We've been shortlisted for a framework tender from a group of state universities. Their labs teach robots household and bench jobs by demonstration, and they want a wheeled robot with two arms that we can deliver at 100 a year. It works indoors on level floors, but the buildings are old: one wheel may stand 15 mm out of line with the others. It must also drive and park on 1 in 12 access ramps with its arms tucked in. It has to fit through an 800 mm clear doorway, do 0.8 m/s and move straight sideways along a bench. Two people carry it up steps, so 60 kg at most.

Each hand should pick straight down from the floor in front, and from a 750 mm high bench up to 350 mm in from the edge. Stretched out, it should reach the back of a 600 mm deep bench. Each hand lifts 1.5 kg for the moment of a pick, and grips things up to 75 mm wide. The robot must see both hands, the bench and the floor ahead. It runs on 24 V, for 4 hours on a charge at 170 W average. The labs' standard computer goes inside: 117 x 112 x 54 mm, 19 V, 65 W, four M4 threads on a 75 mm square. Their technicians want to reach battery, fuses and computer without taking the big covers off. The tender asks for a latching emergency stop to ISO 13850 that works with the computer dead.

Price is half the score, so parts and labour should stay under 12,000 euros. We have our own assembly hall, electronics bench and small mill. Around us are the usual subcontractors: foundries, injection and rubber moulders, sheet metal and welding shops, turners, extruders, gear cutters, plastics formers, printing bureaus, board houses, platers and painters.

# The design

**Floor and bench from one pair of arms**

Picking straight down sets the layout. The hand is 252 mm long from wrist pitch axis to fingertip, so the wrist must come to 252 mm above the floor for one job and to 750 + 252 = 1,002 mm for the other.

I take an upper arm of 264 mm and a forearm of 245 mm with the wrist 60 mm off the elbow's line, so that the arm folds flat. A fixed shoulder at 620 mm fails. The wrist bends 90 degrees, so with the hand straight down the forearm can't rise above level. The wrist is then at most 264 + 60 = 324 mm above the shoulder, and the bench needs 382. A fixed shoulder just high enough for that, at 678 mm, is 426 mm above the wrist's place for a floor pick. The upper arm goes only 20 degrees below level, so the wrist gets down 264 x sin 20 + 252 = 342 mm. So the shoulders ride on a lift, from 408 to 838 mm.

At the top, with the forearm level, the wrist stands 488 mm ahead of the shoulder. The carriage's front takes 65 mm of that, which leaves 423 mm of bench. Fully stretched, the fingertips are 264 + 252 + 252 = 768 mm from the shoulder, or about 700 mm past the front.

**Sideways, on a crooked floor**

Two driven wheels with castors can't move sideways. Four steered wheels can, but need eight motors and drivers. Four mecanum wheels do it with four, which the cost aim favours. They are 152 mm across, each with fifteen rollers at 45 degrees.

Each wheel must keep its load or the sideways motion goes astray. Springs would let the robot sway as the arms move. Instead the front wheels hang on a fixed beam and the rear pair on a beam with a centre pivot. It rocks 2.5 degrees each way, so the rear wheels can differ by 505 x tan 2.5 = 22 mm. Horns near its ends slide in acetal guides and take the fore-and-aft forces, which the 10 mm long pivot bush couldn't.

The gearmotors turn the wheels at 125 rpm: pi x 0.152 x 125 / 60 = 0.99 m/s. On the ramp, 60 kg pulls with 60 x 9.81 / 12 = 49 N. Each wheel's brake gives 0.06 x 19 / 0.076 = 15 N, so four hold 60 N, though less when it stands diagonally.

**Keeping it upright**

Width is limited by the door and height by the bench, so weight placement and wheelbase must do the rest, and the wheelbase is still too short. The 6 kg battery has its middle 18 mm behind the rear axle, and wheel drivers, converter and brake chopper hang under the chassis plate. The arms stand 540 mm apart. Folded forward, their gripper frames are the widest rigid points: 2 x (270 + 76) = 692 mm. A loop of the right hand's camera lead stands some 8 mm further out.

**The lift**

Carriage, arms and payloads come to about 18 kg, or 177 N. A 200 W servo with 0.64 N m on a ball screw of 10 mm lead gives 2 pi x 0.64 x 0.9 / 0.010 = 360 N. The load turns the screw back with only 177 x 0.010 / 2 pi = 0.28 N m, and the motor's brake holds 1.3. A belt would be cheaper, but if it broke, two arms would drop.

Both arms stretched load the guides with about 90 N m. Four size 15 blocks, 78 mm apart in height, take 90 / (2 x 0.078) = 580 N each, which is little beside their dynamic rating of over 11 kN. The rails sit on an extruded aluminium spine, 120 x 60 mm. Rail seats, screw seats and both ends are milled in one set-up, because rails and screw must be parallel.

**Arm torque**

At full stretch the payload alone asks 1.5 x 9.81 x 0.748 = 11 N m of the shoulder. With the arm's own mass I estimate 26 N m. Bought modules with planetary gears, a crossed roller bearing and a driver inside give 9 N m rated and 27 peak. They serve base, shoulder and elbow. A smaller size, 3 N m rated and 7 peak, serves the three wrist joints and the gripper. Modules rated for 26 N m continuously would be far heavier and dearer, and the brief asks only for short lifts.

Shoulder, elbow and wrist pitch are forks: one cheek bolts to the module's output, the other runs on a 6802 ball bearing, so that the module doesn't carry the tilting load alone. The links are octagonal tubes, 44 mm across with 1.2 mm walls. At 26 N m they see 26,000 x 22 / 51,000 = 11 MPa.

**Grip**

One pinion of 19 mm pitch radius drives two opposed racks, so the jaws stay centred. They open 88 mm. The driver is set to 2.3 N m, which gives 2.3 / 0.019 / 2 = 60 N a jaw. With rubber pads at a friction of 0.5, that holds 60 N against a payload of 15.

**A hundred a year**

- The big covers are ABS, vacuum formed over simple moulds; only the torso's is a bent sheet. Injection moulds of this size would never pay at 100 sets. Forming asks for draft, generous radii and openings that are routed afterwards.
- Structural plates are laser cut or milled from 6061. The rocker is steel, for stiffness at 10 mm.
- Cable holders, lead covers, fingers and head shells are sintered in PA12, which needs no tools.
- The 60 rollers per robot make 6,000 a year, enough for a mould. They are TPU, moulded over brass sleeves.
- Spine and arm tubes are extrusions, sawn to length.

**Power, leads and the stop**

A 24 V, 30 Ah pack would last 720 / 170 = 4.2 h when new, but miss the 4 hours once it had lost 6 % of its capacity. To last at 80 % takes 4 x 170 / (0.8 x 24) = 35.4 Ah, so the pack has 36 Ah, or 864 Wh. That is 56 cells of 4.5 Ah, 21 mm across and 70 mm long, which fit a case of 300 x 125 x 80 mm in five rows. Supply, CAN and USB reach the carriage through an energy chain of 38 mm radius, 7.6 times the thickest cable. In each arm short leads run from module to module, with the camera's lead beside them, inside the tubes and in free loops over the joints.

The stop button sits in a boss fixed to the spine, so a blow doesn't load the covers. It works a safety relay, with no computer involved. Torque is cut at the lift and wheel drivers and their brakes close. The arms' buses open, so their modules only damp. The contactor drops 3 s later.

Depth cameras look out of the nose, the tilting head and above each gripper.

**Putting together and getting at it**

The chassis first gets its axles, drivers and power board, then the base shell goes over it. The column is built aside and lowered through the deck. Carriage cover, torso and head follow, and each arm, tried on the bench, goes on with six screws.

For service, a lid in the deck uncovers the power board's fuses and the battery's plug. Four screws, reached from below, then free the battery drawer, which slides out of the tail. The computer, screwed from below, leaves through the same opening. The arms' two 20 A fuses lie on a board inside the torso. Without a lid of their own, head, neck and the torso's skin would have to come off, so four screws free a lid in that skin, in front of the board's upper half, where the fuses sit. The apron is cut out round it.

**Check against the brief**

- Doorway: met, about 700 mm with the lead.
- Speed: met, 0.99 m/s. Sideways travel: met.
- Wheel 15 mm out: met, 22 mm.
- Ramp, arms tucked: driving met, parking missed so far. Against 49 N the motors give 4 x 5 / 0.076 = 263 N and the brakes 60 N. But diagonally only two wheels hold, with 2 x 15 x √2 = 42 N, and the robot would slide. Straight downhill at full speed and 60 kg, an emergency stop would need nearly 3 m, so on ramps the controller holds 0.3 m/s at most, from which it takes 0.3² x 60 / (2 x (60 - 49)) = 0.25 m. The brakes must still be doubled, to hold 85 N diagonally and in case that limit fails. This cuts the stop from full speed to 0.99² x 60 / (2 x (120 - 49)) = 0.4 m but needs the longer wheelbase below.
- Mass: to be tested. The budget is 48 kg; by estimate the parts come nearer 55, so the first robot is to be weighed. Carrying: two people need handles on the chassis, which must still be added.
- Straight-down picks: met, 423 mm in from the bench's edge, and the floor, for which the wrist drops 408 - 252 = 156 mm of the 342 it can; the bench is to be checked again once the front axle has moved. Bench depth: met, 700 mm.
- 1.5 kg a hand: to be tested. By estimate it takes 26 of the shoulder's 27 N m, without the arm brakes below, and for short lifts only.
- Grip width: met, 88 mm.
- Sight: cameras are in place; coverage to be tested.
- 24 V: met. 4 hours: met, 864 / 170 = 5.1 h with a new battery and 4.1 h with one at 80 % of its capacity.
- Computer: size and supply met. Its place takes 117 x 112 x 54 mm on four M4 screws 75 mm apart, and the converter gives 19 x 5 = 95 W against 65. Whether that heat gets out of the base, which has four small slits in its deck, is to be worked out before release. Service access: met for battery, computer and fuses.
- Emergency stop: independent of the computer, but missed so far. A stop must bring no new danger, and here the arms sink, the grippers can drop their load, a slap on the button could topple the robot and on a ramp it could slide on diagonally. Once the arm brakes, jaw springs, longer wheelbase and doubled wheel brakes have cured that, conformity is to be tested.
- 12,000 euros: not costed; parts and labour must be priced before we bid. Four wheel motors, two module sizes, formed covers and untooled small parts serve it.

Trade-offs, with what must still change:

- Continuously, a hand holds only about 0.4 kg, and that with the upper arm upright and the forearm level. Stretched out, the arm's own weight already exceeds the shoulder's rated torque.
- The arms have no brakes and sink in a stop or power loss. The grippers slacken too and can drop their load. Shoulders, elbows and wrist pitch need power-off brakes and the jaws a closing spring; whether the shoulder's last 1 N m carries their weight is to be checked.
- Lifted, stretched and loaded, the robot tips at about 1.1 m/s2 or under a push of some 37 N at the stop button. With the arms out, the controller brakes at 0.5 m/s2 at most, and the robot stays off ramps and sills. An emergency stop then takes about 0.7 m. A slap on the button could topple it, so the front axle must move forward. How far is to be worked out; the nose may cost some of the 73 mm to spare on the bench.
- Both arms at peak draw 47 A through a 40 A fuse, which stands that for minutes. Each arm then takes 23 A, at which a 15 A fuse may open within a second. So each has a 20 A fuse, which at 115 % of its rating far outlasts a lift. It still protects the leads: at 20 A their two cores give off 2 x 20² x 0.0133 = 11 W a metre, which warms them by some 50 degrees, and their silicone stands 180 °C.
- The wheels' steel tabs clear the floor by about 2 mm, so thick carpet is out. Whether the labs have any is still to be asked of the universities.

The model doesn't have the arm brakes, the jaws' springs, the longer wheelbase, the doubled wheel brakes and the handles yet. All must be made before release, and fit in the 5 kg left below 60.

design.py (build123d, millimetres) builds the pieces and their assembly, and ends with product, the parts list, where each made piece names the folder of its shop programs. Its other words: bodies: what moves as one, the first standing still; joins: how the copies of a body hold; joints: a tree, each at 0 in the pose drawn; stops: copies that meet at the end of a range; couples: gears, screws, belts and cables; rolls: how it runs on the floor; cables: drawn only; order: each copy with the way it comes from, and how far; show: about six seconds of the product at work; along: threaded on before the wire is fixed; yearly: how many are made in a year; spec: the ratings, loads, sizes and flows of such a product; drives: what moves each axis; tools: tool points with their payload. Part 1 of 5:

FILE: design.py
"""Dual-arm lift robot on mecanum wheels. x is its left, -y its front; the arms' pieces have x along the link and y along the joint."""
import math
from dataclasses import dataclass, replace
from functools import cache, partial

from build123d import *


# Wheels
WHEEL_R, WHEEL_X, WHEEL_Y = 76, 252.5, 190
WHEEL_HALF, PLATE_T, PLATE_R, WHEEL_CIRCLE = 27.5, 2.5, 58, 47.5
ROLLERS, ROLLER_R, ROLLER_END_R, ROLLER_L, ROLLER_ANGLE = 15, 9.5, 6.9, 52, 45
TAB_GAP, TAB_W, TAB_BEND_R, TOOTH_BACK, TOOTH_ROOT = 54, 10, 2.5, 4, 10
TAB_DROP = 1  # a tab's middle lies so far inside its pin, which keeps the steel 2 off the floor
PIN_D, PIN_GRIP, SLEEVE_BORE, SLEEVE_D, SLEEVE_L = 4, 60.4, 4.15, 7, 52.8  # grip and sleeve leave room for tabs that stand 0.9 too near or too far apart
SPRING_PIN, SPRING_PIN_CIRCLE = (4, 10), 33  # two clock each plate on the drum
DRUM_D, SPIGOT_D, AXLE_D, AXLE_BORE, KEY_W, KEY_TOP = 58, 24, 20, 12, 4, 7.8
AXLE_CLIP, CLIP_SLOT, DRUM_HOLES, GEARMOTOR_L = (19, 1.2), 1.3, (41, 12), 128  # DIN 471 groove and ring; circle and size of the drum's lightening holes
BLOCK_OUT, BLOCK_L, BLOCK_W, BLOCK_H, BLOCK_LIP, LIP_BORE, SPACER_L = -34.5, 50, 56, 52, 2, 28.5, 16
WHEEL_BEARING, IDLE_BEARING = (20, 32, 7), (15, 24, 5)  # 6804 and 6802: bore, outside, width

# Chassis
CHASSIS_Z, CHASSIS_T, CHASSIS_X, CHASSIS_FRONT, CHASSIS_BACK = 114, 6, 212, -298, 282
AXLE_BEAM_T, AXLE_BEAM_X, PIVOT_Z, PIVOT_D, PIVOT_BLOCK_T, ROCK, ROCK_LUG_X = 10, 216, 80, 12, 15, 2.5, 100
WASHER_T, PIVOT_PLAY = 1, 0.5  # end play between the pivot blocks, and again under the pin's clip; the horns locate the beam
HORN_X, HORN_W, HORN_TOP, HORN_PLAY, HORN_GUIDE = 190, 16, 138, 0.2, (36, 44, 8)  # the rocker's horns and their guides
LEG_X, LEG_T, BAY_X, DRIVER_X, DRIVER_Y = 70, 10, 147, 50, 108
BATTERY, BATTERY_Y, BATTERY_PLUG, STRAP_X, STRAP_W, STRAP_FOOT = (300, 125, 80), 208, (-60, 55), 110, 24, 22
DRAWER_X, DRAWER_T, DRAWER_BACK, DRAWER_LIP, DRAWER_LEAN = 133, 4, 302, 48, 6
TAIL_X, TAIL_FRONT, TAIL_TOP, TAIL_R, TAIL_EDGE_R, TAIL_DRAFT = 160, 205, 210, 20, 8, 3  # the drawer's cover
TAIL_OPENING, TAIL_SILL = [(120, 221.5, 60), (157.5, 211.5, 10.5), (162.5, 306, 10.5)], 117  # half its opening in the shell, seen from above
BRACKET_T, BRACKET_BEND_R = 2, 2
FLOOR_Z, MAT_T = CHASSIS_Z + CHASSIS_T, 1.5
STRAP_TOP = MAT_T + BATTERY[2] - BRACKET_T

# Base shell. Each row is half a plan outline at that height, from nose to tail: x, y, corner radius.
WALL, DECK_Z, SKIRT_Z, SIDE_SKIRT_Z, ARCH_R, CREASE_R = 2.5, 250, 88, 114, 90, 7
NOSE_Y, NOSE_Z, NOSE_LEAN, NOSE_SCREWS_X, NOSE_VENT_X, NOSE_VENT_D = -305, 167, 10, (-123, -41, 41, 123), 82, 2.2
BASE_ROWS = {
    70: [(152, -312, 150), (267, -292, 22), (271, -135, 150), (247, 0, 300), (271, 135, 150), (266, 302, 22), (130, 318, 200)],
    120: [(152, -310, 150), (262, -285, 22), (266, -135, 150), (241, 0, 300), (266, 135, 150), (259, 280, 22), (130, 295, 200)],
    NOSE_Z: [(150, NOSE_Y, 150), (242, -277, 22), (254, -135, 150), (233, 0, 300), (256, 135, 150), (248, 246, 22), (130, 264, 200)],
    215: [(140, -291, 150), (196, -272, 22), (224, -135, 150), (220, 0, 300), (235, 120, 150), (231, 198, 22), (130, 223, 200)],
    260: [(118, -272, 150), (158, -257, 22), (198, -135, 150), (205, 0, 300), (215, 104, 150), (214, 146, 22), (130, 180, 200)],
}
NOSE_RISE = [(110, SKIRT_Z - 9), (300, SKIRT_Z + 24)]
HOOD = [(-125, DECK_Z, 200), (-215, 224, 300), (-330, 208)]
POD_X, POD_FRONT, POD_BACK, POD_TOP, POD_LEAN, POD_BLEND_R, WINDOW_Z = 58, -294, -168, 262, 3, 3, 239
WINDOW, APERTURE, BAR_CAMERA, BAR_CAMERA_HOLES = (98, 24, 2), (86, 17), (90, 25, 25), 45
POD_CAMERA_Y, LENSES, POD_SLOT, POD_SLOT_Y = -266.5, (-33, -17, 4, 33), (90, 25, 18), -300.5
SWITCH_AT, RESET_AT, SOCKET_AT, SWITCH_D, SOCKET_D = (-180, 142), (-116, 137), (-146, 137), 22, 16
PANEL_KEY = (3.2, 24.1)  # IEC 60947-5-1: width of the notch in a 22 mm hole, and the size across both
SLIT_X, SLIT_YS, SLIT, SLIT_DEPTH = 209, (-93, 15), (16, 4.4), 10
LID, LID_LAP, LID_LUG, INSERT_D = (106, 216), 3, (14, 11), 4.4  # the hatch to the right of the column, and the lugs for its screws

# Column. Half a plan outline of its cover; the back leans forward by COLUMN_LEAN over the height.
COLUMN_X, COLUMN_TOP, COLUMN_LEAN, COLUMN_EDGE_R, SLOT_X, SLOT_TOP, SLOT_R = 92.5, 887, 83, 9, 36, 836, 7
COLUMN_PLAN = [(0, -149), (57, -146, 9), (63, -104, 40), (COLUMN_X, -52, 40), (COLUMN_X, 105, 40), (74, 156, 15), (0, 160)]
FOOT_T, SPINE_L, SPINE_X, SPINE_FRONT, SPINE_BACK, TROUGH_X, TROUGH_Y = 10, 610, 60, -35, 25, 31, -17.5
RAIL_X, RAIL_W, RAIL_L, RAIL_PITCH, GUIDE_H, GUIDE_HOLES, GUIDE_PITCH = 48, 15, 600, 60, 28, 26, 78  # size 15 profile rail
RAIL_SHOULDER, SEAT_STOCK = 1.5, 0.5  # the milled edge that each rail is pushed against, and what the extrusion leaves to mill
SCREW_D, LEAD, SUPPORT_H, NUT_D, NUT_FLOAT, NUT_CIRCLE = 16, 10, 25, 28, 0.6, 38  # ball screw 1610 in BK12 and BF12
NUT_L, NUT_FLANGE, NUT_BLOCK_H, SUPPORT_RIB = 47, 10, 40, 9  # the supports' screws go into two ribs of the spine
SLIDER_X, SLIDER_H, SLIDER_T, BUFFER_H, STRIP_Y, STRIP_X, STRIP_T = 67, 140, 12, 20, -138, 18, 1.5
LIFT_DOWN, LIFT_UP, LIMIT_INSET = 30, 400, 33
CLAMP_Y, CLAMP_ZS, CLAMP_W, CLAMP_CABLES = 47, (330, 570), 10, [(-37, 5), (-30, 5), (-23.5, 4), (-17.3, 4.5), (-11.5, 3), (-6, 4)]  # x and size of each cable behind the spine
CHAIN, CHAIN_BORE, CHAIN_R, CHAIN_L = (25, 15), (20, 10.5), 38, 360  # energy chain: outside, inside, bend radius, length
CHAIN_LANES = [(7.2, 0), (1.9, 0), (-2.8, 2.4), (-7.4, 0), (-2.8, -2.4)]  # where each cable lies in it
CHAIN_X, CHAIN_Y, CHAIN_FIXED_Z, CHAIN_MOVING_Z, CHAIN_SEAT, CHAIN_LUG = -75.5, 12, 575, 385, 11, (21, 42)
SPACER_Y, SPACER_ZS, SEAM_Z, BACK_FLANGE = -8, (276, 740), 400, 7.5
STOP_Z, STOP_BOSS, STOP_WALL, SPANNER_D = 790, 46, 4.5, 40  # the button clamps 1 to 6 mm; room for a box spanner on its nut
LEG_TOP = DECK_Z - WALL
SPINE_Z = LEG_TOP + FOOT_T
SPINE_TOP, SCREW_Y = SPINE_Z + SPINE_L, TROUGH_Y - SUPPORT_H
SLIDER_Z, SLIDER_BACK = SPINE_Z + BUFFER_H + LIFT_DOWN, SPINE_FRONT - GUIDE_H
SLIDER_FRONT, NUT_Z = SLIDER_BACK - SLIDER_T, SLIDER_Z + 114
FOOT_PLAN = [(22, STRIP_Y, 4), (22, -84, 10), (58, -80, 4), (79, -48, 4), (79, 72, 4)]
DRIVER_BAY = [(56, 72, 8), (56, 126, 8)]  # the deck is open behind the foot too

# Carriage, torso and head
FRONT_Y, COVER_Z, CHIN_Z, WING_TOP, WAIST_TOP, WING_X, WING_BACK, WAIST_BACK = -320, 320, 302, 385, 408, 324, -178, -160
WAIST_PLAN = [(146, FRONT_Y, 12), (188, -215, 30), (188, WAIST_BACK, 12)]
COVER_SCREWS_X, DRAFT = (134, 242), 1
TRAY_Z, TRAY_T, BEAM, BEAM_X, POST, POST_WALL, POST_TOP, TUBE_WALL = 324, 8, (60, 40), 220, 40, 3, 756, 2.5
COVER_SPACER = (4, 30, 6)  # thread, length, stud
POST_Y = WAIST_BACK - WALL - COVER_SPACER[1] - POST / 2
GUSSET_T, GUSSET_TOP, FINGER_GAP = 10, 420, 30  # the gap stays under the end of the slot when the lift is up
TORSO_X, TORSO_R, TORSO_Z, TORSO_DECK, TORSO_TOP, COLLAR_X = 65, 10, 428, 770, 793, 48
APRON_T, APRON_TIP, APRON_SLOPE, APRON_TOP, APRON_DROP, APRON_BACK = 0.5, 448, 0.95, 764, 0.2, -172  # lies flat on the torso
CHEST_LID, CHEST_LID_Z = (92, 88), 636  # before the arms' fuses, which flank the supply's plug; above where the left gripper, as drawn, swings against the torso
SERVO, SERVO_NOSE, HORN_D, HORN_T, HORN_CIRCLE = (46.5, 28.5, 34), 11.25, 20.5, 2, 16
PAN_Y, TILT_Y, TILT_Z, NECK_BRACKET_T, NECK_BOSS_D, HEAD_DOWN = -283, -288, 815, 3, 30, 20
# Half the head about its tilt axis: x, front, back, bottom, top.
HEAD_ROWS = [(0, -95, -30, -18, 94), (54, -97, -25, -16, 110), (62, -96, -24, -13, 114), (69, -92, -26, -6, 110), (73, -84, -31, 5, 96)]
HEAD_WALL, HEAD_SPLIT, HEAD_CAMERA, HEAD_CAMERA_DOWN = 2, -42, (-76, 2), 40
HEAD_CONE, HEAD_CONE_Z, HEAD_SEAT, HEAD_GAP = 32, 20, 4, 0.2  # the shells part on a cone: its apex before the seam and its height, how deep the screw posts meet, and the rims' gap
TRAY_TOP = TRAY_Z + TRAY_T
BEAM_TOP = TRAY_TOP + BEAM[1]

# Arms
ARM_X, ARM_Y, ARM_Z = 270, -238, 388
SHOULDER, UPPER_ARM, FOREARM, WRIST, TIP = (20, 50), 264, (245, 60), 70, 156
LARGE, SMALL = (57, 53), (56, 45)  # joint modules: diameter, length
CASE_CIRCLE, OUTPUT_CIRCLE, BACK_CIRCLE, OUTPUT_D, OUTPUT_RISE, PILOT_D, BACK_BOSS_D = 50, 27, 38, 35, 1, 16, 20
HOUSING_D, HOUSING_WALL, FACE_T, FACE_BORE, BOSS_D, CAP_T, CHEEK_T, REBATE = 62, 2, 4, 37, 34, 7, 4, 1  # walls and bores
COLLAR, NECK_HALF, TUBE, TUBE_CORNER, TUBE_T, SPIGOT_L, SPIGOT_POCKET = 44, 23, 44, 8, 1.2, 18, (16.5, 18.5)  # wall and spigot
NECK_END, SOCKET_BAY, BOND_LINE = 66, (25, 61), 0.15  # where the tube begins, and from where to where the neck is open under its covers
LEAD_WINDOW = (22, 11)  # passes an XT30 2+2 or a USB plug
VENT, WRIST_VENT, GRIP_VENT = (14, 3.2), (60, 50), (22, 0)  # a slot in the side of the yaw and gripper housings: its size, and x and z of each
FOREARM_COVER, FOREARM_COVER_X, FOREARM_SLOT = (120, 18, 1.2), 76, (110, 12)
BUS_D = 5  # 2 x 1.5 mm2 and a CAN pair, in silicone
LEAD_CLIP, LEAD_CLIP_AT, HOOD_HALF = (2.8, 2.2), (-22, 89), 9  # a groove across the wrist cap's hood grips the camera's lead: its bore and mouth, x and z, and half its length
DOWEL_D, STOP_CIRCLE, STOP_GROOVE, OVERRUN = 4, 45, (5, 3.3), 3  # the base meets a lug and the roll a pin this many degrees past their range
LUG_W, LUG_H, LUG_ARC = 4, 4, 5  # the base's stop lug; the arc lies between the centres of its round ends
ARM_REST, REST_LAND = (6, 14), (2, 3)  # length and width of the post on which the folded arm rests, length and height of its land
DOWEL_L, DOWEL_PROUD = 12, 4  # a link's dowel is pressed in until it stands out so far, and slips into the module's output
IDLE_PLAY, IDLE_FLOAT = 0.02, 0.3  # the idle bearing slides in its cap and has end room there, since the module's own bearing locates the fork
ELBOW_FRONT, ELBOW_BACK, ELBOW_HALF, ELBOW_WALL = 25, -16, 23, 3
TUBE_LENGTHS = {"Arm tube": UPPER_ARM - 2 * NECK_END, "Forearm tube": FOREARM[0] - NECK_END - ELBOW_FRONT}
SHOULDER_BASE, ARM_FOOT_D, ARM_FOOT_CIRCLE = (-28, 32, 5, 15), 94, 80
WRIST_FACE, ROLL_FACE, WRIST_R = 38, 25, SMALL[0] / 2 + HOUSING_WALL
# Gripper, measured along the tool from the roll module's output
GRIP_FACE, GRIP_HALF, GRIP_TOP, RACK_X, RACK_W, RAIL_SEAT, FINGER_BASE = 56, 76, 31, 61, 6, 71, 81  # racks and rail
TEETH, MODULE, BACKLASH, RACK_BACK, JAW_BLOCK, JAW_SHUT, JAW_TRAVEL, JAW_OPEN, PAD_T = 38, 1, 0.1, 27, 29, 15, 44, 6, 1.5  # gearing
WRIST_CAMERA, WRIST_CAMERA_AT, WRIST_CAMERA_DOWN = (42, 42, 23), (62, 92), 35
PITCH_R = TEETH * MODULE / 2
ARM_RANGES = {"base": (-180, 150), "shoulder": (0, 200), "elbow": (0, 180), "wrist pitch": (-90, 90), "wrist yaw": (-90, 90), "wrist roll": (-115, 115)}  # the controller's limits
ARM_POSES = {"left": (-13, 78, 60, 21, -13, 18), "right": (24, 54, 34, 14, -10, 8)}

# Boards: length, width, and the pitch of their holes
POWER_BOARD, CARRIAGE_BOARD, BOARD_T, BOARD_LIFT = (140, 100, 130, 90), (100, 60, 90, 26), 1.6, 6
POWER_PLUGS = {"battery": (54, 30), "switch": (31, 30), "contactor": (8, 30), "chopper": (-56, 30), "charge": (54, -37), "hub": (42, -26), "logic": (29, -26), "stop": (15, -26), "coil": (15, -39),
               "rear wheels": (-3, -26), "arms": (-21, -26), "lift": (-39, -26), "front wheels": (-57, -26), "CAN in": (-50, -41), "CAN out": (-18, -41)}
CARRIAGE_PLUGS = {"supply": (9, 0), "CAN": (-45, 0), "left": (-29, -22), "right": (-29, 22), "left CAN": (-32, -9), "right CAN": (-32, 9), "servo bus": (27, 0), "pan": (37, -5.6), "tilt": (37, 5.6)}

TIGHT, DOWEL_SLIP = 0.01, 4.03  # interference of a bearing's seat; the hole that slips over a dowel
CUT, KEEP = Mode.SUBTRACT, Mode.INTERSECT
X, Y, Z = Vector(1, 0, 0), Vector(0, 1, 0), Vector(0, 0, 1)
SIDES = (1, -1)
PITCHES = {2.5: 0.45, 3: 0.5, 4: 0.7, 5: 0.8, 6: 1.0}
CLEARANCES = {2.5: 2.9, 2.9: 3.4, 3: 3.4, 4: 4.5, 5: 5.5, 6: 6.6}
CAP_HEADS = {2.5: 4.5, 3: 5.5, 4: 7, 5: 8.5, 6: 10}
STANDARDS = {"Cap": "ISO4762", "Button": "ISO7380", "Countersunk": "ISO10642"}


# ---------------------------------------------------------------- features

def outline(corners, plane=Plane.XY):
    """A face through corners (u, v), or (u, v, radius) where they are rounded."""
    turning = sum(a[0] * b[1] - a[1] * b[0] for a, b in zip(corners, [*corners[1:], corners[0]]))
    with BuildSketch(plane) as sketch:
        Polygon(*[c[:2] for c in (corners if turning > 0 else corners[::-1])], align=None)
        for c in corners:
            if len(c) > 2 and c[2]:
                fillet(sketch.vertices().sort_by_distance(c[:2])[0], c[2])
    return sketch.sketch


def eye(radius, corners, plane=Plane.XY, centre=(0, 0)):
    """A face from a round end, along its tangents and anticlockwise through the corners."""
    middle, turns = Vector(centre), []
    for corner, side in ((corners[-1], 1), (corners[0], -1)):
        spoke = Vector(corner[:2]) - middle
        turns.append(math.atan2(spoke.Y, spoke.X) + side * math.acos(radius / spoke.length))
    start, sweep = turns[0], (turns[1] - turns[0]) % math.tau
    arc = [middle + Vector(math.cos(t), math.sin(t)) * radius for t in (start, start + sweep / 2, start + sweep)]
    with BuildSketch(plane) as sketch:
        with BuildLine():
            ThreePointArc(*arc)
            Polyline(arc[2], *[c[:2] for c in corners], arc[0])
        make_face()
        for c in corners:
            if len(c) > 2:
                fillet(sketch.vertices().sort_by_distance(c[:2])[0], c[2])
    return sketch.sketch


def stadium(length, width, plane):
    with BuildSketch(plane) as sketch:
        SlotOverall(length, width)
    return sketch.sketch


def rectangle(u0, u1, v0, v1, radius=0):
    return [(u0, v0, radius), (u1, v0, radius), (u1, v1, radius), (u0, v1, radius)]


def octagon(across, corner):
    a, b = across / 2, across / 2 - corner
    return [(a, -b), (a, b), (b, a), (-b, a), (-a, b), (-a, -b), (-b, -a), (b, -a)]


def both_sides(half):
    return [*half, *[(-c[0], *c[1:]) for c in reversed(half) if c[0]]]


def ring(diameter, count, z=0.0, start=0):
    return [(diameter / 2 * math.cos(t), diameter / 2 * math.sin(t), z) for k in range(count) for t in [math.radians(start + 360 * k / count)]]


def inset(corners, walls):
    """The corners of an anticlockwise outline, each side moved in by its wall."""
    walls, lines, moved = walls if isinstance(walls, list) else [walls] * len(corners), [], []
    for a, b, wall in zip(corners, corners[1:] + corners[:1], walls):
        n = Vector(a[1] - b[1], b[0] - a[0]).normalized()
        lines.append((n.X, n.Y, n.X * a[0] + n.Y * a[1] + wall))
    for c, (a, b, e), (p, q, f), wall in zip(corners, lines[-1:] + lines, lines, walls):
        turn = a * q - b * p
        moved.append(((e * q - b * f) / turn, (a * f - e * p) / turn, c[2] - wall * math.copysign(1, turn) if len(c) > 2 and c[2] else 0))
    return moved


def lofted(rows, wall=0.0):
    """A smooth solid through plan outlines at several heights, or the room inside a wall of that thickness."""
    levels, plans, wires = list(rows), list(rows.values()), []
    for k, (z, plan) in enumerate(rows.items()):
        near = range(len(levels))[max(min(k - 1, len(levels) - 3), 0):][:3]
        weights = [sum(math.prod(z - levels[m] for m in near if m not in (i, j)) for j in near if j != i) / math.prod(levels[i] - levels[m] for m in near if m != i) for i in near]
        walls = []
        for a, b in zip(range(len(plan)), [*range(1, len(plan)), 0]):
            normal = Vector(plan[a][1] - plan[b][1], plan[b][0] - plan[a][0]).normalized()
            lean = sum(w * normal.dot(Vector(plans[i][a][:2]) + Vector(plans[i][b][:2])) / 2 for w, i in zip(weights, near))
            walls.append(wall * math.hypot(1, lean))
        wires.append(outline(inset(plan, walls), Plane.XY.offset(z)).face().outer_wire())
    return Solid.make_loft(wires)


def facing(origin, normal, x=None):
    return Plane(origin, x_dir=x, z_dir=normal).location


def toward(place, way):
    return (place * Pos(way)).position - place.position


def across(y):
    """The plane square to y at that place, with x and z as its own x and y; it faces -y."""
    return Plane.XZ.offset(-y)


def slab(x0, x1, y0, y1, z0, z1, mode=Mode.ADD):
    with Locations(((x0 + x1) / 2, (y0 + y1) / 2, (z0 + z1) / 2)):
        Box(abs(x1 - x0), abs(y1 - y0), abs(z1 - z0), mode=mode)


def rod(diameter, z0, z1, places=(Location(),), mode=Mode.ADD):
    with Locations(*[at * Pos(0, 0, (z0 + z1) / 2) for at in places]):
        Cylinder(diameter / 2, abs(z1 - z0), mode=mode)


def turned(profile, at=Location(), mode=Mode.ADD):
    """Revolves a profile of (radius, z) about the place's z."""
    revolve(outline(profile, Plane(at * Plane.XZ.location)), Axis(at), mode=mode)


def seat(diameter, depth, at, lead=0.5):
    """A bore into the face at that place, with a lead-in."""
    r = diameter / 2
    turned([(0, -depth), (r, -depth), (r, -lead), (r + lead, 0), (0, 0)], at, CUT)


def pilot(diameter, length, at, lead=0.4):
    """A spigot on the face at that place, with a lead-in."""
    r = diameter / 2
    turned([(0, 0), (r, 0), (r, length - lead), (r - lead, length), (0, length)], at)


@dataclass
class Screws:
    """A set of like screws: grip is what they clamp, way points out of the work, points lie under the heads.

    Button heads also clamp the ABS covers, which thread lock would crack, so they are bought with a nylon patch.
    """
    head: str
    d: float
    length: float
    grip: float
    way: Vector
    points: list

    @property
    def name(self):
        size = f"{self.d:g}x{self.length:g}"
        lock = "nylon patch" if self.head == "Button" else "thread lock"
        return f"Tapping screw {size}" if self.head == "Tapping" else f"{self.head} screw M{size} with {lock}"

    @property
    def places(self):
        return [facing(p, self.way) for p in self.points]

    @property
    def depth(self):
        return self.length + math.ceil(7 * PITCHES.get(self.d, 0.5)) / 2

    def at(self, place):
        return replace(self, way=(place * Pos(self.way)).position - place.position, points=[(place * Pos(p)).position for p in self.points])

    def threads(self, place=Location()):
        """The tapped holes, as a bought part lists them."""
        moved = self.at(place)
        return [{"male": False, "d": self.d, "pitch": PITCHES[self.d], "from": Vector(p) - moved.way * self.grip, "to": Vector(p) - moved.way * self.depth} for p in moved.points]


def clear(screws, counterbore=0.0):
    """Clearance holes, countersunk or counterbored for the heads."""
    r, head = CLEARANCES[screws.d] / 2, 1.12 * screws.d + 0.05
    rod(2 * r, -screws.grip, 0, screws.places, CUT)
    if screws.head == "Countersunk":
        with Locations(*screws.places):
            Cone(r, head, head - r, align=(Align.CENTER, Align.CENTER, Align.MAX), mode=CUT)
    if counterbore:
        rod(CAP_HEADS.get(screws.d, 5.5) + 0.7, 0, counterbore, screws.places, CUT)


def tap(screws, depth=None):
    """Tapped holes, or pilot holes for tapping screws; depth counts from the mouth."""
    rod(screws.d if screws.d in PITCHES else 2.3, -(screws.grip + depth if depth else screws.depth), -screws.grip, screws.places, CUT)


def ream(places, z0, z1):
    """H7 holes for dowel pins."""
    rod(DOWEL_D, z0, z1, places, CUT)


def dowel_slot(places):
    """For the second of two dowels; it points at the first, so that their distance needn't be exact."""
    first, second = [at.position for at in places]
    return stadium(DOWEL_SLIP + 1.2, DOWEL_SLIP, Plane(second, second - first, Z))


def slip_over(places, depth):
    """A hole and a slot, which slip over two dowels that are pressed into the other piece."""
    rod(DOWEL_SLIP, 0, depth, places[:1], CUT)
    extrude(dowel_slot(places), depth, mode=CUT)


def strip(path, thickness, radius):
    """The section of a bent strip. The path is one of its faces; the metal lies to the left of it."""
    ways = [(Vector(b) - Vector(a)).normalized() for a, b in zip(path, path[1:])]
    near, far = [], []
    for k, point in enumerate(path):
        a, b = ways[max(k - 1, 0)], ways[min(k, len(ways) - 1)]
        out, turn = Vector(point) + Z.cross(a + b) * (thickness / (1 + a.dot(b))), a.cross(b).Z
        near.append((*point, 0 if abs(turn) < 1e-6 else radius + thickness * (turn > 0)))
        far.append((out.X, out.Y, 0 if abs(turn) < 1e-6 else radius + thickness * (turn < 0)))
    return near + far[::-1]


# ---------------------------------------------------------------- standard parts

def make_screw(head, d, length):
    with BuildPart() as part:
        rod(d, -length, 0)
        top = {"Cap": d, "Button": 0.55 * d, "Countersunk": 0, "Tapping": 2.4}[head]
        if head == "Cap":
            turned([(0, 0), (CAP_HEADS[d] / 2, 0), (CAP_HEADS[d] / 2, 0.9 * d), (CAP_HEADS[d] / 2 - 0.1 * d, d), (0, d)])
        elif head == "Countersunk":
            turned([(0, -0.62 * d), (d / 2, -0.62 * d), (1.12 * d, 0), (0, 0)])
        else:
            turned([(0, 0), (0.95 * d, 0), (0.95 * d, 0.15 * top), (0.75 * d, 0.65 * top), (0.42 * d, top), (0, top)])
        with BuildSketch(Plane.XY.offset(top)):
            RegularPolygon(0.4 * d if head == "Cap" else 0.31 * d, 6, major_radius=False)
        extrude(amount=-0.4 * d, mode=CUT)
    return part.part


def make_tube(bore, outside, length):
    with BuildPart() as part:
        rod(outside, 0, length)
        rod(bore, 0, length, mode=CUT)
    return part.part


def make_bearing_ring(size, outer):
    bore, outside, width = size
    split = bore + 0.32 * (outside - bore)
    return make_tube(split + 0.4, outside, width) if outer else make_tube(bore, split, width)


def make_clip(groove, outside, thickness):
    with BuildPart() as part:
        add(make_tube(groove, outside, thickness))
        extrude(outline([(0, 0.38 * groove), (0, -0.38 * groove), (outside, -0.6 * groove), (outside, 0.6 * groove)]), thickness, mode=CUT)
    return part.part


def make_circlip():
    """DIN 471, on z = 0, with its lugs toward +x."""
    groove, thickness = AXLE_CLIP
    with BuildPart() as part:
        rod(groove + 4, 0, thickness, [Pos(-0.6, 0)])
        rod(4.4, 0, thickness, [Pos(groove / 2 + 1.6, 3 * s) for s in SIDES])
        rod(groove, 0, thickness, mode=CUT)
        rod(2, 0, thickness, [Pos(groove / 2 + 1.8, 3 * s) for s in SIDES], CUT)
        slab(0, groove, -1, 1, 0, thickness, CUT)
    return part.part


def make_dowel(length):
    r = DOWEL_D / 2
    with BuildPart() as part:
        turned([(0, 0), (r - 0.4, 0), (r, 0.4), (r, length - 0.4), (r - 0.4, length), (0, length)])
    return part.part


def make_spring_pin():
    """ISO 8752, as it sits in its hole, below z = 0."""
    r, length = SPRING_PIN[0] / 2, SPRING_PIN[1]
    with BuildPart() as part:
        turned([(0.6 * r, 0), (r - 0.3, 0), (r, -0.5), (r, 0.5 - length), (r - 0.3, -length), (0.6 * r, -length)])
        slab(0, r, -0.1, 0.1, -length, 0, CUT)
    return part.part


def make_clevis_pin(d, grip, groove, clip):
    """Head on z = 0, with the groove of its E-clip past the grip."""
    with BuildPart() as part:
        r, end = d / 2 - 0.015, -grip - clip - 0.05
        turned([(0, 0.35 * d), (0.75 * d, 0.35 * d), (0.85 * d, 0.25 * d), (0.85 * d, 0), (r, 0), (r, -grip), (groove / 2, -grip), (groove / 2, end), (r, end), (r, end - 0.2 * d), (r - 0.4, end - 0.2 * d - 0.4), (0, end - 0.2 * d - 0.4)])
    return part.part


def make_spacer(d, length, stud):
    """A hexagon spacer on z = 0, with a stud below and a tapped hole above."""
    with BuildPart() as part:
        with BuildSketch():
            RegularPolygon((d + 2.5) / 2, 6, major_radius=False)
        extrude(amount=length)
        rod(d, -stud, 0)
        rod(d, max(length - 12, 0.6), length, mode=CUT)
    return part.part


def spacer_threads(d, length, stud):
    return [{"male": True, "d": d, "pitch": PITCHES[d], "from": (0, 0, 0), "to": (0, 0, -stud)}, {"male": False, "d": d, "pitch": PITCHES[d], "from": (0, 0, length), "to": (0, 0, max(length - 12, 0.6))}]


def make_nut(d, flats, height):
    with BuildPart() as part:
        with BuildSketch():
            RegularPolygon(flats / 2, 6, major_radius=False)
            Circle(d / 2, mode=CUT)
        extrude(amount=height)
    return part.part


def make_nylon_nut():
    """M5, with a locking ring."""
    with BuildPart() as part:
        add(make_nut(5, 8, 4.7))
        turned([(2.5, 0), (4, 0), (4.62, 0.5), (4.62, 4.2), (4, 4.7), (2.5, 4.7)], mode=KEEP)
        turned([(2.5, 4.7), (3.75, 4.7), (3.2, 6.2), (2.5, 6.2)])
    return part.part


def make_grommet(hole, bore, wall, lip=2):
    """Its groove takes a wall that lies below z = 0."""
    with BuildPart() as part:
        r, edge = hole / 2, min(1, (hole - bore) / 4)
        turned([(bore / 2, lip, edge), (r + lip, lip, edge), (r + lip, 0), (r, 0), (r, -wall), (r + 0.5, -wall), (r, -wall - 2), (bore / 2, -wall - 2, edge)])
    return part.part


def make_lid_insert():
    """Pressed up through a wall that lies below z = 0."""
    with BuildPart() as part:
        rod(INSERT_D + 0.04, -WALL, 0)
        rod(7, -WALL - 1.5, -WALL)
        rod(3, -WALL - 1.5, 0, mode=CUT)
    return part.part


def make_socket_cap():
    with BuildPart() as part:
        turned([(0, 8), (7.75, 8), (7.75, 2.5), (10, 2.5), (10, 10, 1), (0, 10)])
    return part.part


def make_clinch_nut():
    with BuildPart() as part:
        rod(6.3, 0, 1.5)
        rod(4.2, -0.9, 0)
        rod(3, -0.9, 1.5, mode=CUT)
    return part.part


def make_panel_part(d, behind, head):
    """A switch or socket in a panel hole: its face is z = 0, its head a profile above; its nut lies behind the wall."""
    with BuildPart() as part:
        turned([(0, -behind), (d / 2 - 1, -behind), (d / 2 - 1, -12), (d / 2, -12), (d / 2, 0), *head])
        if d == SWITCH_D:
            rod(PANEL_KEY[0] - 0.3, -2, 0, [Pos(0, -d / 2)])  # key
    return part.part


def panel_thread(d, male):
    return [{"male": male, "d": d, "pitch": 1, "from": (0, 0, 0), "to": (0, 0, -12 if male else 4)}]


# ---------------------------------------------------------------- wheels: z is the axle, pointing outward

ROLLER_CIRCLE = WHEEL_R - ROLLER_R
TAB_CIRCLE = ROLLER_CIRCLE - TAB_DROP
DRUM_HALF = WHEEL_HALF - PLATE_T
AXLE_SHOULDER = BLOCK_OUT - BLOCK_LIP
AXLE_GROOVE = AXLE_SHOULDER - 2 * WHEEL_BEARING[2] - SPACER_L
BLOCK_IN = BLOCK_OUT - BLOCK_L
WHEEL_BOLTS = Screws("Cap", 4, 60, 2 * WHEEL_HALF, Z, ring(WHEEL_CIRCLE, 6, WHEEL_HALF))
SPRING_PINS = [Pos(p) for p in ring(SPRING_PIN_CIRCLE, 3, WHEEL_HALF)[1:]]
INNER_PLATE = Rot(180, 0, 0)
GEARMOTOR_SCREWS = Screws("Cap", 4, 14, 6, -Z, ring(58, 4, BLOCK_IN - 6, 45))
BLOCK_SCREWS = Screws("Cap", 5, 20, AXLE_BEAM_T, X, [(BLOCK_W / 2 + AXLE_BEAM_T, 18 * s, BLOCK_OUT - z) for s in SIDES for z in (10, 31)])
AXLE_PROFILE = [(SPIGOT_D / 2 - 0.52, -21), (SPIGOT_D / 2 - 0.02, -21.5), (SPIGOT_D / 2 - 0.02, -WHEEL_HALF), (DRUM_D / 2, -WHEEL_HALF), (DRUM_D / 2, -WHEEL_HALF - 6), (11.75, -WHEEL_HALF - 6), (11.75, AXLE_SHOULDER),
                ((AXLE_D + TIGHT) / 2, AXLE_SHOULDER), ((AXLE_D + TIGHT) / 2, AXLE_GROOVE - 5), (AXLE_D / 2 - 0.8, AXLE_GROOVE - 5.8)]
DRUM_PROFILE = [(SPIGOT_D / 2 - 0.4, WHEEL_HALF), (SPIGOT_D / 2, WHEEL_HALF - 0.4), (SPIGOT_D / 2, DRUM_HALF), (DRUM_D / 2, DRUM_HALF), (DRUM_D / 2, -DRUM_HALF)], [(SPIGOT_D / 2 + 0.5, -DRUM_HALF), (SPIGOT_D / 2, 0.5 - DRUM_HALF), (SPIGOT_D / 2, DRUM_HALF - 4)]


def roller_place(k, hand):
    return Rot(0, 0, 360 * k / ROLLERS) * Pos(ROLLER_CIRCLE, 0, 0) * Rot(-ROLLER_ANGLE * hand, 0, 0)


def tab_path():
    """A tooth's back, its bend and the middle of the pin's hole, on the plate's inner face: along the rim, along the axle."""
    hole = TAB_GAP / 2 * math.sin(math.radians(ROLLER_ANGLE))
    return [(TOOTH_BACK, DRUM_HALF), (2 * hole - DRUM_HALF, DRUM_HALF), (hole, hole)]


def tooth_root():
    """Flares back into the disc; a round relief frees the bend."""
    inner, relief = TAB_CIRCLE - TAB_W / 2, tab_path()[1][0] - 3
    return [(PLATE_R - 6, -TOOTH_ROOT), (PLATE_R - 1, -TOOTH_ROOT), (TAB_CIRCLE, 1.5), (TAB_CIRCLE, relief + 1.9), (inner, relief + 1.9), (inner, relief, 1.8), (PLATE_R - 6, relief)]


def make_wheel_plate(hand):
    """A disc with a bent tab for each roller; hand is 1 for a right-hand helix."""
    at = roller_place(0, 1)
    with BuildPart() as tooth:
        extrude(outline(strip(tab_path(), PLATE_T, TAB_BEND_R), Plane.YZ.offset(TAB_CIRCLE)), TAB_W / 2, both=True)
        extrude(outline(tooth_root(), Plane.XY.offset(DRUM_HALF)), PLATE_T)
        rod(TAB_W, TAB_GAP / 2, TAB_GAP / 2 + PLATE_T, [at * Pos(-TAB_DROP, 0)])
        rod(PIN_D + 0.2, TAB_GAP / 2, TAB_GAP / 2 + PLATE_T, [at], CUT)
    with BuildPart() as part:
        rod(2 * PLATE_R, DRUM_HALF, WHEEL_HALF)
        with PolarLocations(0, ROLLERS):
            add(tooth.part if hand > 0 else mirror(tooth.part, Plane.XZ, mode=Mode.PRIVATE))
        rod(SPIGOT_D + 0.3, DRUM_HALF, WHEEL_HALF, mode=CUT)
        rod(SPRING_PIN[0], -PLATE_T, 0, SPRING_PINS, CUT)
        clear(WHEEL_BOLTS)
    return part.part


def make_roller():
    with BuildPart() as part:
        with BuildSketch(Plane.XZ):
            with BuildLine():
                crown = ThreePointArc((ROLLER_END_R, -ROLLER_L / 2), (ROLLER_R, 0), (ROLLER_END_R, ROLLER_L / 2))
                Polyline(crown @ 1, (SLEEVE_D / 2, ROLLER_L / 2), (SLEEVE_D / 2, -ROLLER_L / 2), crown @ 0)
            make_face()
        revolve(axis=Axis.Z)
    return part.part


def make_roller_sleeve():
    with BuildPart() as part:
        rod(SLEEVE_D, -SLEEVE_L / 2, SLEEVE_L / 2)
        rod(SLEEVE_BORE, -SLEEVE_L / 2, SLEEVE_L / 2, mode=CUT)
    return part.part


def make_wheel_drum():
    with BuildPart() as part:
        turned([(0, DRUM_HALF - 4), *DRUM_PROFILE[1][::-1], *DRUM_PROFILE[0][::-1], (0, WHEEL_HALF)])
        rod(DRUM_HOLES[1], -DRUM_HALF, DRUM_HALF, [Pos(p) for p in ring(DRUM_HOLES[0], 6, 0, 30)], CUT)
        r, depth = SPRING_PIN[0] / 2, SPRING_PIN[1] + 1
        for at in (*SPRING_PINS, *[INNER_PLATE * pin for pin in SPRING_PINS]):
            turned([(0, -depth - 0.6 * r), (r, -depth), (r, 0), (0, 0)], at, CUT)
        clear(WHEEL_BOLTS)
    return part.part


def make_wheel_axle():
    with BuildPart() as part:
        top, end = AXLE_PROFILE[0][1], AXLE_PROFILE[-1][1]
        turned([(AXLE_BORE / 2, top), *AXLE_PROFILE, (AXLE_BORE / 2, end)])
        turned(rectangle(AXLE_CLIP[0] / 2, AXLE_D, AXLE_GROOVE - CLIP_SLOT, AXLE_GROOVE), mode=CUT)
        slab(0, KEY_TOP, -KEY_W / 2, KEY_W / 2, end, top, CUT)  # DIN 6885 keyway
        tap(WHEEL_BOLTS, 6)
    return part.part


def make_bearing_block():
    with BuildPart() as part:
        extrude(outline(rectangle(-BLOCK_W / 2, BLOCK_W / 2, -BLOCK_H / 2, BLOCK_H / 2, 2), Plane.XY.offset(BLOCK_IN)), BLOCK_L)
        seat(WHEEL_BEARING[1] - TIGHT, BLOCK_L - BLOCK_LIP, facing((0, 0, BLOCK_IN), -Z))
        rod(LIP_BORE, BLOCK_IN, BLOCK_OUT, mode=CUT)
        tap(GEARMOTOR_SCREWS)
        tap(BLOCK_SCREWS)
    return part.part


def make_bearing_spacer():
    return make_tube(LIP_BORE, WHEEL_BEARING[1] - 0.1, SPACER_L)


def make_axle_spacer():
    return make_tube(AXLE_D + 0.1, 23.5, SPACER_L)


def make_gearmotor():
    with BuildPart() as part:
        extrude(outline(rectangle(-26, 26, -26, 26, 4), Plane.XY.offset(BLOCK_IN)), -6)
        turned([(0, 2), (15.98, 2), (15.98, -6), (22, -6), (22, -42), (21, -42), (21, -88), (20, -88), (20, -112), (19, -112), (19, -GEARMOTOR_L), (0, -GEARMOTOR_L)], Pos(0, 0, BLOCK_IN))
        rod(AXLE_BORE + 8.1, BLOCK_IN - 20.05, BLOCK_IN - 13.95, mode=CUT)
        rod(AXLE_BORE + 0.1, BLOCK_IN - 20, BLOCK_IN + 2, mode=CUT)
        clear(GEARMOTOR_SCREWS)
    return part.part


def make_gearmotor_shaft():
    with BuildPart() as part:
        rod(AXLE_BORE - 0.02, BLOCK_IN - 20, BLOCK_IN + 36)
        rod(AXLE_BORE + 8, BLOCK_IN - 20, BLOCK_IN - 14)  # planet carrier
        slab(0, AXLE_BORE / 2 + 1.5, 0.02 - KEY_W / 2, KEY_W / 2 - 0.02, BLOCK_IN + 15, BLOCK_IN + 34)
    return part.part


# ---------------------------------------------------------------- chassis

def wheel_place(side, end):
    """side 1 is the left, end 1 the rear; x points to the axle beam."""
    return facing((WHEEL_X * side, WHEEL_Y * end, WHEEL_R), X * side, -Y * end)


AXLE_BEAM_Y = WHEEL_Y - (BLOCK_W + AXLE_BEAM_T) / 2
BEAM_LOW, BEAM_HIGH = WHEEL_R - BLOCK_H / 2, WHEEL_R + BLOCK_H / 2
PIVOT_GAP = (AXLE_BEAM_T + PIVOT_BLOCK_T + PIVOT_PLAY) / 2 + WASHER_T
PIVOT_GRIP = 2 * PIVOT_GAP + PIVOT_BLOCK_T + PIVOT_PLAY
FRONT_BEAM_SCREWS = Screws("Countersunk", 5, 16, CHASSIS_T, Z, [(x * s, -AXLE_BEAM_Y, FLOOR_Z) for s in SIDES for x in (50, 150)])
PIVOT_SCREWS = Screws("Countersunk", 5, 16, CHASSIS_T, Z, [(17 * s, 0, FLOOR_Z) for s in SIDES])
PIVOT_PLACES = [Pos(0, AXLE_BEAM_Y + PIVOT_GAP * s, 0) for s in SIDES]
LEG_SCREWS = Screws("Cap", 5, 16, CHASSIS_T, -Z, [(0, y, CHASSIS_Z) for y in (-36, 16, 68)])
FOOT_SCREWS = Screws("Cap", 5, 20, FOOT_T, Z, [(0, y, SPINE_Z) for y in (-40, 22, 62)])
DECK_SCREWS = Screws("Button", 4, 10, WALL, Z, [(0, y, DECK_Z) for y in (90, 118)])
LEG_PLACES = [Pos(LEG_X * s, 0, 0) for s in SIDES]
STRAP_SCREWS = Screws("Button", 4, 5, BRACKET_T, Z, [(0, s * (BATTERY[1] / 2 + STRAP_FOOT - 7), BRACKET_T) for s in SIDES])
STRAP_PLACES = [Pos(STRAP_X * s, BATTERY_Y, FLOOR_Z + DRAWER_T) for s in SIDES]
BATTERY_AT = Pos(0, BATTERY_Y, FLOOR_Z + DRAWER_T + MAT_T)
DRAWER_SCREWS = Screws("Cap", 5, 10, CHASSIS_T, -Z, [(70 * s, y, CHASSIS_Z) for s in SIDES for y in (230, 268)])
TAIL_FACE = facing((0, DRAWER_BACK, FLOOR_Z), Y, X) * Rot(DRAWER_LEAN, 0, 0)
TAIL_SCREWS = Screws("Button", 4, 8, WALL, Z, [(100 * s, -up, WALL) for s in SIDES for up in (18, DRAWER_LIP - 8)]).at(TAIL_FACE)
HORN_PLACES = [Pos(HORN_X * s, AXLE_BEAM_Y, FLOOR_Z) for s in SIDES]
HORN_GUIDE_SCREWS = Screws("Cap", 4, 14, HORN_GUIDE[2], Z, [(0, 15 * s, HORN_GUIDE[2]) for s in SIDES])
LID_AT = Pos(-BAY_X, 15, DECK_Z)
LID_SCREWS = Screws("Button", 3, 6, WALL, Z, [(22 * s, (LID[1] / 2 - 7) * e, WALL) for s in SIDES for e in SIDES])
LID_INSERTS = [at * Pos(0, 0, -WALL) for at in LID_SCREWS.at(LID_AT).places]
PANEL_HOLE, SWITCH_HOLE = SOCKET_D + 0.3, SWITCH_D + 0.4
NOSE_OUT = Vector(0, -1, 0).rotate(Axis.X, -NOSE_LEAN)
NOSE_SCREWS = Screws("Button", 3, 8, WALL, NOSE_OUT, [(x, NOSE_Y, NOSE_Z) for x in NOSE_SCREWS_X])
NOSE_NUTS = [at * Pos(0, 0, -WALL - 1.5) for at in NOSE_SCREWS.places]
NOSE_FOOT_Y, NOSE_BRACKET_X = -276, 135
NOSE_FOOT_SCREWS = Screws("Button", 4, 8, BRACKET_T, Z, [(x, NOSE_FOOT_Y - 6, FLOOR_Z + BRACKET_T) for x in (-100, 0, 100)])
STAND_X, STAND_FOOT = 28, 26  # the camera's USB-C plug, 12.35 wide, passes beside the stand
STAND_SCREWS = Screws("Button", 4, 8, BRACKET_T, Z, [(18 * s, POD_CAMERA_Y + STAND_FOOT - 9, FLOOR_Z + BRACKET_T) for s in SIDES])
CAMERA_SCREWS = Screws("Button", 3, 5, BRACKET_T, -Z, [(BAR_CAMERA_HOLES / 2 * s, 0, -BAR_CAMERA[2] - BRACKET_T) for s in SIDES])
POD_CAMERA = facing((0, POD_CAMERA_Y - BAR_CAMERA[2], WINDOW_Z), -Y, X)
POD_FACE = facing((0, POD_FRONT - (POD_TOP - WINDOW_Z) * math.tan(math.radians(POD_LEAN)), WINDOW_Z), -Y, X) * Rot(-POD_LEAN, 0, 0)
COMPUTER_AT = Pos(BAY_X, 50, FLOOR_Z) * Rot(0, 0, 90)
# Bought units: size and number of sockets, and where each stands. None needs the shell taken off: contactor and safety relay lie under the fuse lid, the lift
# driver under the column's covers; the computer is screwed from below and leaves by the tail; the USB hub sits on the torso post; the rest hang under the plate, between the axle beams.
UNITS = {"Computer": ((117, 112, 54, 7), [COMPUTER_AT]),
         "Converter": ((74, 74, 32, 4), [facing((120, -45, CHASSIS_Z), -Z, Y)]),
         "Contactor": ((64, 40, 48, 4), [Pos(-BAY_X, -85, FLOOR_Z)]),
         "Safety relay": ((78, 42, 30, 8), [Pos(-BAY_X, 100, FLOOR_Z)]),
         "Brake chopper": ((60, 40, 25, 3), [facing((0, 62, CHASSIS_Z), -Z, X)]),
         "Lift driver": ((96, 70, 30, 7), [Pos(0, 85, FLOOR_Z)]),
         "Wheel driver": ((64, 24, 12, 6), [facing((DRIVER_X * s, DRIVER_Y * end, CHASSIS_Z), -Z, X * s) for end in (-1, 1) for s in SIDES]),
         "USB hub": ((100, 36, 16, 6), [facing((0, POST_Y - POST / 2, 495), -Y, Z)])}
FLANGED_UNITS = ("Converter", "Contactor", "Safety relay", "Brake chopper", "Lift driver", "Wheel driver")  # on the chassis plate
SOCKET_DEPTH, UNIT_FLANGE = 5, 2.5
POWER_BOARD_AT = Pos(-BAY_X, 7, FLOOR_Z) * Rot(0, 0, 90)
COMPUTER_SCREWS = Screws("Button", 4, 10, CHASSIS_T, -Z, [(37.5 * a, 37.5 * b, -CHASSIS_T) for a in SIDES for b in SIDES])  # VESA 75
GROMMET_D, GROMMET_X = 16, -86
GROMMETS = {"front signals": (GROMMET_X, -134), "front wheels": (GROMMET_X, -62), "chopper": (GROMMET_X, -10), "rear wheels": (GROMMET_X, 42), "rear signals": (GROMMET_X, 84), "converter": (68, -70)}


def unit_screws(size):
    return Screws("Button", 4, 8, UNIT_FLANGE, Z, [(s * (size[0] / 2 + 6), 0, UNIT_FLANGE) for s in SIDES])


def board_screws(board):
    return Screws("Button", 3, 6, BOARD_T, Z, [(a * board[2] / 2, b * board[3] / 2, BOARD_LIFT + BOARD_T) for a in SIDES for b in SIDES])


def socket_row(size):
    length, *_, count = size
    return [(k + 0.5 - count / 2) * length / count for k in range(count)]


def unit_case(size):
    """A ribbed case, with a row of keyed sockets in its top."""
    length, width, height, _ = size
    with BuildPart() as part:
        extrude(outline(rectangle(-length / 2, length / 2, -width / 2, width / 2, 3)), height)
        with Locations((0, 0, height)), GridLocations(7, width, int(length / 7) - 1, 2):
            Box(3, 6, 2 * height - 8, mode=CUT)
        for x in socket_row(size):
            extrude(outline([(x - 4, -6), (x + 4, -6), (x + 4, 4), (x + 2, 6), (x - 4, 6)], Plane.XY.offset(height)), -SOCKET_DEPTH, mode=CUT)
    return part.part


def make_unit(size):
    """A case on a flange."""
    length, width, *_ = size
    with BuildPart() as part:
        add(unit_case(size))
        extrude(outline(rectangle(-length / 2 - 11, length / 2 + 11, -width / 2, width / 2, 3)), UNIT_FLANGE)
        clear(unit_screws(size))
    return part.part


def make_computer():
    with BuildPart() as part:
        add(unit_case(UNITS["Computer"][0]))
        tap(COMPUTER_SCREWS)
    return part.part


def make_board(board):
    with BuildPart() as part:
        extrude(outline(rectangle(-board[0] / 2, board[0] / 2, -board[1] / 2, board[1] / 2)), BOARD_T)
        rod(3.2, 0, BOARD_T, [Pos(x, y) for x, y, _ in board_screws(board).points], CUT)
    return part.part

def make_battery():
    with BuildPart() as part:
        extrude(outline(rectangle(-BATTERY[0] / 2, BATTERY[0] / 2, -BATTERY[1] / 2, BATTERY[1] / 2, 6)), BATTERY[2])
        chamfer(part.edges().group_by(Axis.Z)[-1], 3)
        x, z = BATTERY_PLUG
        slab(x - 8, x + 8, -BATTERY[1] / 2, SOCKET_DEPTH - BATTERY[1] / 2, z - 4.5, z + 4.5, CUT)  # XT60
        for s in SIDES:
            groove = rectangle(-BATTERY[1] / 2, BATTERY[1] / 2, -9, STRAP_TOP - MAT_T, 3)
            extrude(outline(rectangle(-80, 80, 0, 100), Plane.YZ.offset(STRAP_X * s)) - outline(groove, Plane.YZ.offset(STRAP_X * s)), STRAP_W / 2 + 0.2, both=True, mode=CUT)
    return part.part


def make_battery_mat():
    with BuildPart() as part:
        extrude(outline(rectangle(-DRAWER_X, DRAWER_X, 2 - BATTERY[1] / 2, BATTERY[1] / 2 - 2, 6)), MAT_T)
    return part.part


def make_chassis_plate():
    with BuildPart() as part:
        plan, under = both_sides([(150, CHASSIS_FRONT, 20), (CHASSIS_X, -270, 20), (CHASSIS_X, 250, 20), (150, CHASSIS_BACK, 20)]), Plane.XY.offset(CHASSIS_Z)
        extrude(outline(plan, under), CHASSIS_T)
        extrude(outline(rectangle(-48, 48, SCREW_Y - 38, 36, 12), under), CHASSIS_T, mode=CUT)  # the lift motor comes out through it
        for s, at in zip(SIDES, HORN_PLACES):
            extrude(outline(rectangle(54 * s, 194 * s, -262, -172, 14), under), CHASSIS_T, mode=CUT)  # keeps the nose light
            extrude(outline(rectangle(-HORN_W / 2 - 5, HORN_W / 2 + 5, -AXLE_BEAM_T / 2 - 2, AXLE_BEAM_T / 2 + 2, 3), Plane(at)), -CHASSIS_T, mode=CUT)
        rod(GROMMET_D, CHASSIS_Z, FLOOR_Z, [Pos(at) for at in GROMMETS.values()], CUT)
        for screws in (FRONT_BEAM_SCREWS, DRAWER_SCREWS, COMPUTER_SCREWS.at(COMPUTER_AT), *[PIVOT_SCREWS.at(at) for at in PIVOT_PLACES], *[LEG_SCREWS.at(at) for at in LEG_PLACES]):
            clear(screws)
        units = [unit_screws(size).at(at) for size, places in map(UNITS.get, FLANGED_UNITS) for at in places]
        for screws in (NOSE_FOOT_SCREWS, STAND_SCREWS, *[HORN_GUIDE_SCREWS.at(at) for at in HORN_PLACES], *units):
            tap(screws, CHASSIS_T)
        rod(3, -CHASSIS_T, 0, [POWER_BOARD_AT * Pos(x, y) for x, y, _ in board_screws(POWER_BOARD).points], CUT)
    return part.part


def axle_beam(end, top):
    """The plate that carries two bearing blocks; top is the left half of its upper edge."""
    y = AXLE_BEAM_Y * end
    with BuildPart() as part:
        extrude(outline(both_sides([(AXLE_BEAM_X, BEAM_LOW, 4), (AXLE_BEAM_X, BEAM_HIGH, 4), *top]), across(y)), AXLE_BEAM_T / 2, both=True)
        for s in SIDES:
            extrude(stadium(110, 22, Plane((105 * s, y, WHEEL_R), X, -Y)), AXLE_BEAM_T, both=True, mode=CUT)
            clear(BLOCK_SCREWS.at(wheel_place(s, end)))
    return part.part


def make_front_beam():
    with BuildPart() as part:
        add(axle_beam(-1, [(180, BEAM_HIGH, 8), (168, CHASSIS_Z)]))
        tap(FRONT_BEAM_SCREWS)
    return part.part


def make_rocker_beam():
    """A horn near each end runs in a guide on the chassis, and takes the wheel's fore-and-aft forces off the pivot. Both faces are milled to size."""
    lug, outer, inner = CHASSIS_Z - ROCK_LUG_X * math.tan(math.radians(ROCK)), HORN_X + HORN_W / 2, HORN_X - HORN_W / 2
    horn = [(outer, BEAM_HIGH, 3), (outer, HORN_TOP, 3), (inner, HORN_TOP, 3), (inner, BEAM_HIGH, 3)]
    with BuildPart() as part:
        add(axle_beam(1, [*horn, (ROCK_LUG_X + 8, BEAM_HIGH, 8), (ROCK_LUG_X, lug), (ROCK_LUG_X - 12, lug), (ROCK_LUG_X - 20, BEAM_HIGH, 8)]))
        seat(PIVOT_D + 4, AXLE_BEAM_T, facing((0, AXLE_BEAM_Y - AXLE_BEAM_T / 2, PIVOT_Z), -Y))
    return part.part


def make_horn_guide():
    (length, width, height), half = HORN_GUIDE, AXLE_BEAM_T / 2 + HORN_PLAY
    with BuildPart() as part:
        extrude(outline(rectangle(-length / 2, length / 2, -width / 2, width / 2, 4)), height)
        extrude(outline(rectangle(-HORN_W / 2 - 6, HORN_W / 2 + 6, -half, half, 3.2)), height, mode=CUT)
        clear(HORN_GUIDE_SCREWS)
    return part.part


def make_pivot_block():
    with BuildPart() as part:
        extrude(eye(18, [(25, CHASSIS_Z - 16), (25, CHASSIS_Z), (-25, CHASSIS_Z), (-25, CHASSIS_Z - 16)], across(0), (0, PIVOT_Z)), PIVOT_BLOCK_T / 2, both=True)
        seat(PIVOT_D, PIVOT_BLOCK_T, facing((0, -PIVOT_BLOCK_T / 2, PIVOT_Z), -Y))
        tap(PIVOT_SCREWS)
    return part.part


def make_column_leg():
    with BuildPart() as part:
        extrude(outline([(-48, FLOOR_Z), (80, FLOOR_Z), (80, 212, 12), (128, 228, 4), (128, LEG_TOP), (-48, LEG_TOP)], Plane.YZ), LEG_T / 2, both=True)
        extrude(outline(rectangle(-26, 58, FLOOR_Z + 22, LEG_TOP - 24, 14), Plane.YZ), LEG_T, both=True, mode=CUT)
        for screws in (LEG_SCREWS, FOOT_SCREWS, DECK_SCREWS):
            tap(screws)
    return part.part


# One face of each bent bracket, in y and z
NUT_SEAT = Vector(0, NOSE_Y, NOSE_Z) - NOSE_OUT * (WALL + 1.5)
NOSE_PATH = [*[(NUT_SEAT.Y + (z - NUT_SEAT.Z) * math.tan(math.radians(NOSE_LEAN)), z) for z in (NUT_SEAT.Z + 7, FLOOR_Z + 25)], (CHASSIS_FRONT, FLOOR_Z), (NOSE_FOOT_Y, FLOOR_Z)]
STAND_PATH = [(POD_CAMERA_Y, WINDOW_Z + 10), (POD_CAMERA_Y, FLOOR_Z), (POD_CAMERA_Y + STAND_FOOT, FLOOR_Z)]
DRAWER_PATH = [(BATTERY_Y - BATTERY[1] / 2 - STRAP_FOOT, FLOOR_Z), (DRAWER_BACK, FLOOR_Z), tuple((TAIL_FACE * Pos(0, -DRAWER_LIP)).position)[1:]]
STRAP_PATH = [(s * y, z) for s in (-1, 1) for y, z in [(BATTERY[1] / 2 + STRAP_FOOT, 0), (BATTERY[1] / 2, 0), (BATTERY[1] / 2, STRAP_TOP)][::-s]]


def make_nose_bracket():
    with BuildPart() as part:
        extrude(outline(strip(NOSE_PATH, BRACKET_T, BRACKET_BEND_R), Plane.YZ), NOSE_BRACKET_X, both=True)
        rod(4.2, -BRACKET_T, 0, NOSE_NUTS, CUT)
        clear(NOSE_FOOT_SCREWS)
    return part.part


def make_camera_stand():
    with BuildPart() as part:
        extrude(outline(strip(STAND_PATH, BRACKET_T, BRACKET_BEND_R), Plane.YZ), STAND_X, both=True)
        clear(STAND_SCREWS)
        clear(CAMERA_SCREWS.at(POD_CAMERA))
    return part.part


def make_battery_strap():
    with BuildPart() as part:
        extrude(outline(strip(STRAP_PATH, BRACKET_T, BRACKET_BEND_R), Plane.YZ), STRAP_W / 2, both=True)
        clear(STRAP_SCREWS)
    return part.part


def make_battery_drawer():
    """Carries the battery behind the rear axle, where both balance the arms; it slides out of the tail with its cover."""
    with BuildPart() as part:
        extrude(outline(strip(DRAWER_PATH, DRAWER_T, DRAWER_T), Plane.YZ), DRAWER_X, both=True)
        for screws in (DRAWER_SCREWS, TAIL_SCREWS, *[STRAP_SCREWS.at(at) for at in STRAP_PLACES]):
            tap(screws, DRAWER_T)
    return part.part


def tail_body(wall=0.0):
    """The drawer's cover as one solid, or the room inside it; both run on past its front and lower edges."""
    lean, rows = math.radians(DRAWER_LEAN), {}
    for z in (FLOOR_Z - 10, TAIL_TOP + 10):
        side, back = TAIL_X - (z - FLOOR_Z) * math.tan(math.radians(TAIL_DRAFT)), DRAWER_BACK + WALL / math.cos(lean) - (z - FLOOR_Z) * math.tan(lean)
        front = TAIL_FRONT - 30 + (z - FLOOR_Z) * math.tan(lean)
        rows[z] = rectangle(-side, side, front, back, TAIL_R)
    with BuildPart() as part:
        add(lofted(rows, wall))
        slab(-200, 200, 0, 400, TAIL_TOP - wall, TAIL_TOP + 20, CUT)
        fillet(part.edges().group_by(Axis.Z)[-1], TAIL_EDGE_R - wall)
    return part.part


def make_drawer_cover():
    with BuildPart() as part:
        add(tail_body())
        add(tail_body(WALL), mode=CUT)
        slab(-200, 200, TAIL_FRONT, 400, FLOOR_Z + 0.5, TAIL_TOP + 1, KEEP)
        clear(TAIL_SCREWS)
    return part.part


def make_fuse_lid():
    """Power board, contactor and safety relay are unscrewed and lifted out through the hatch that it covers."""
    with BuildPart() as part:
        extrude(outline(rectangle(-LID[0] / 2, LID[0] / 2, -LID[1] / 2, LID[1] / 2, 6)), WALL)
        clear(LID_SCREWS)
    return part.part
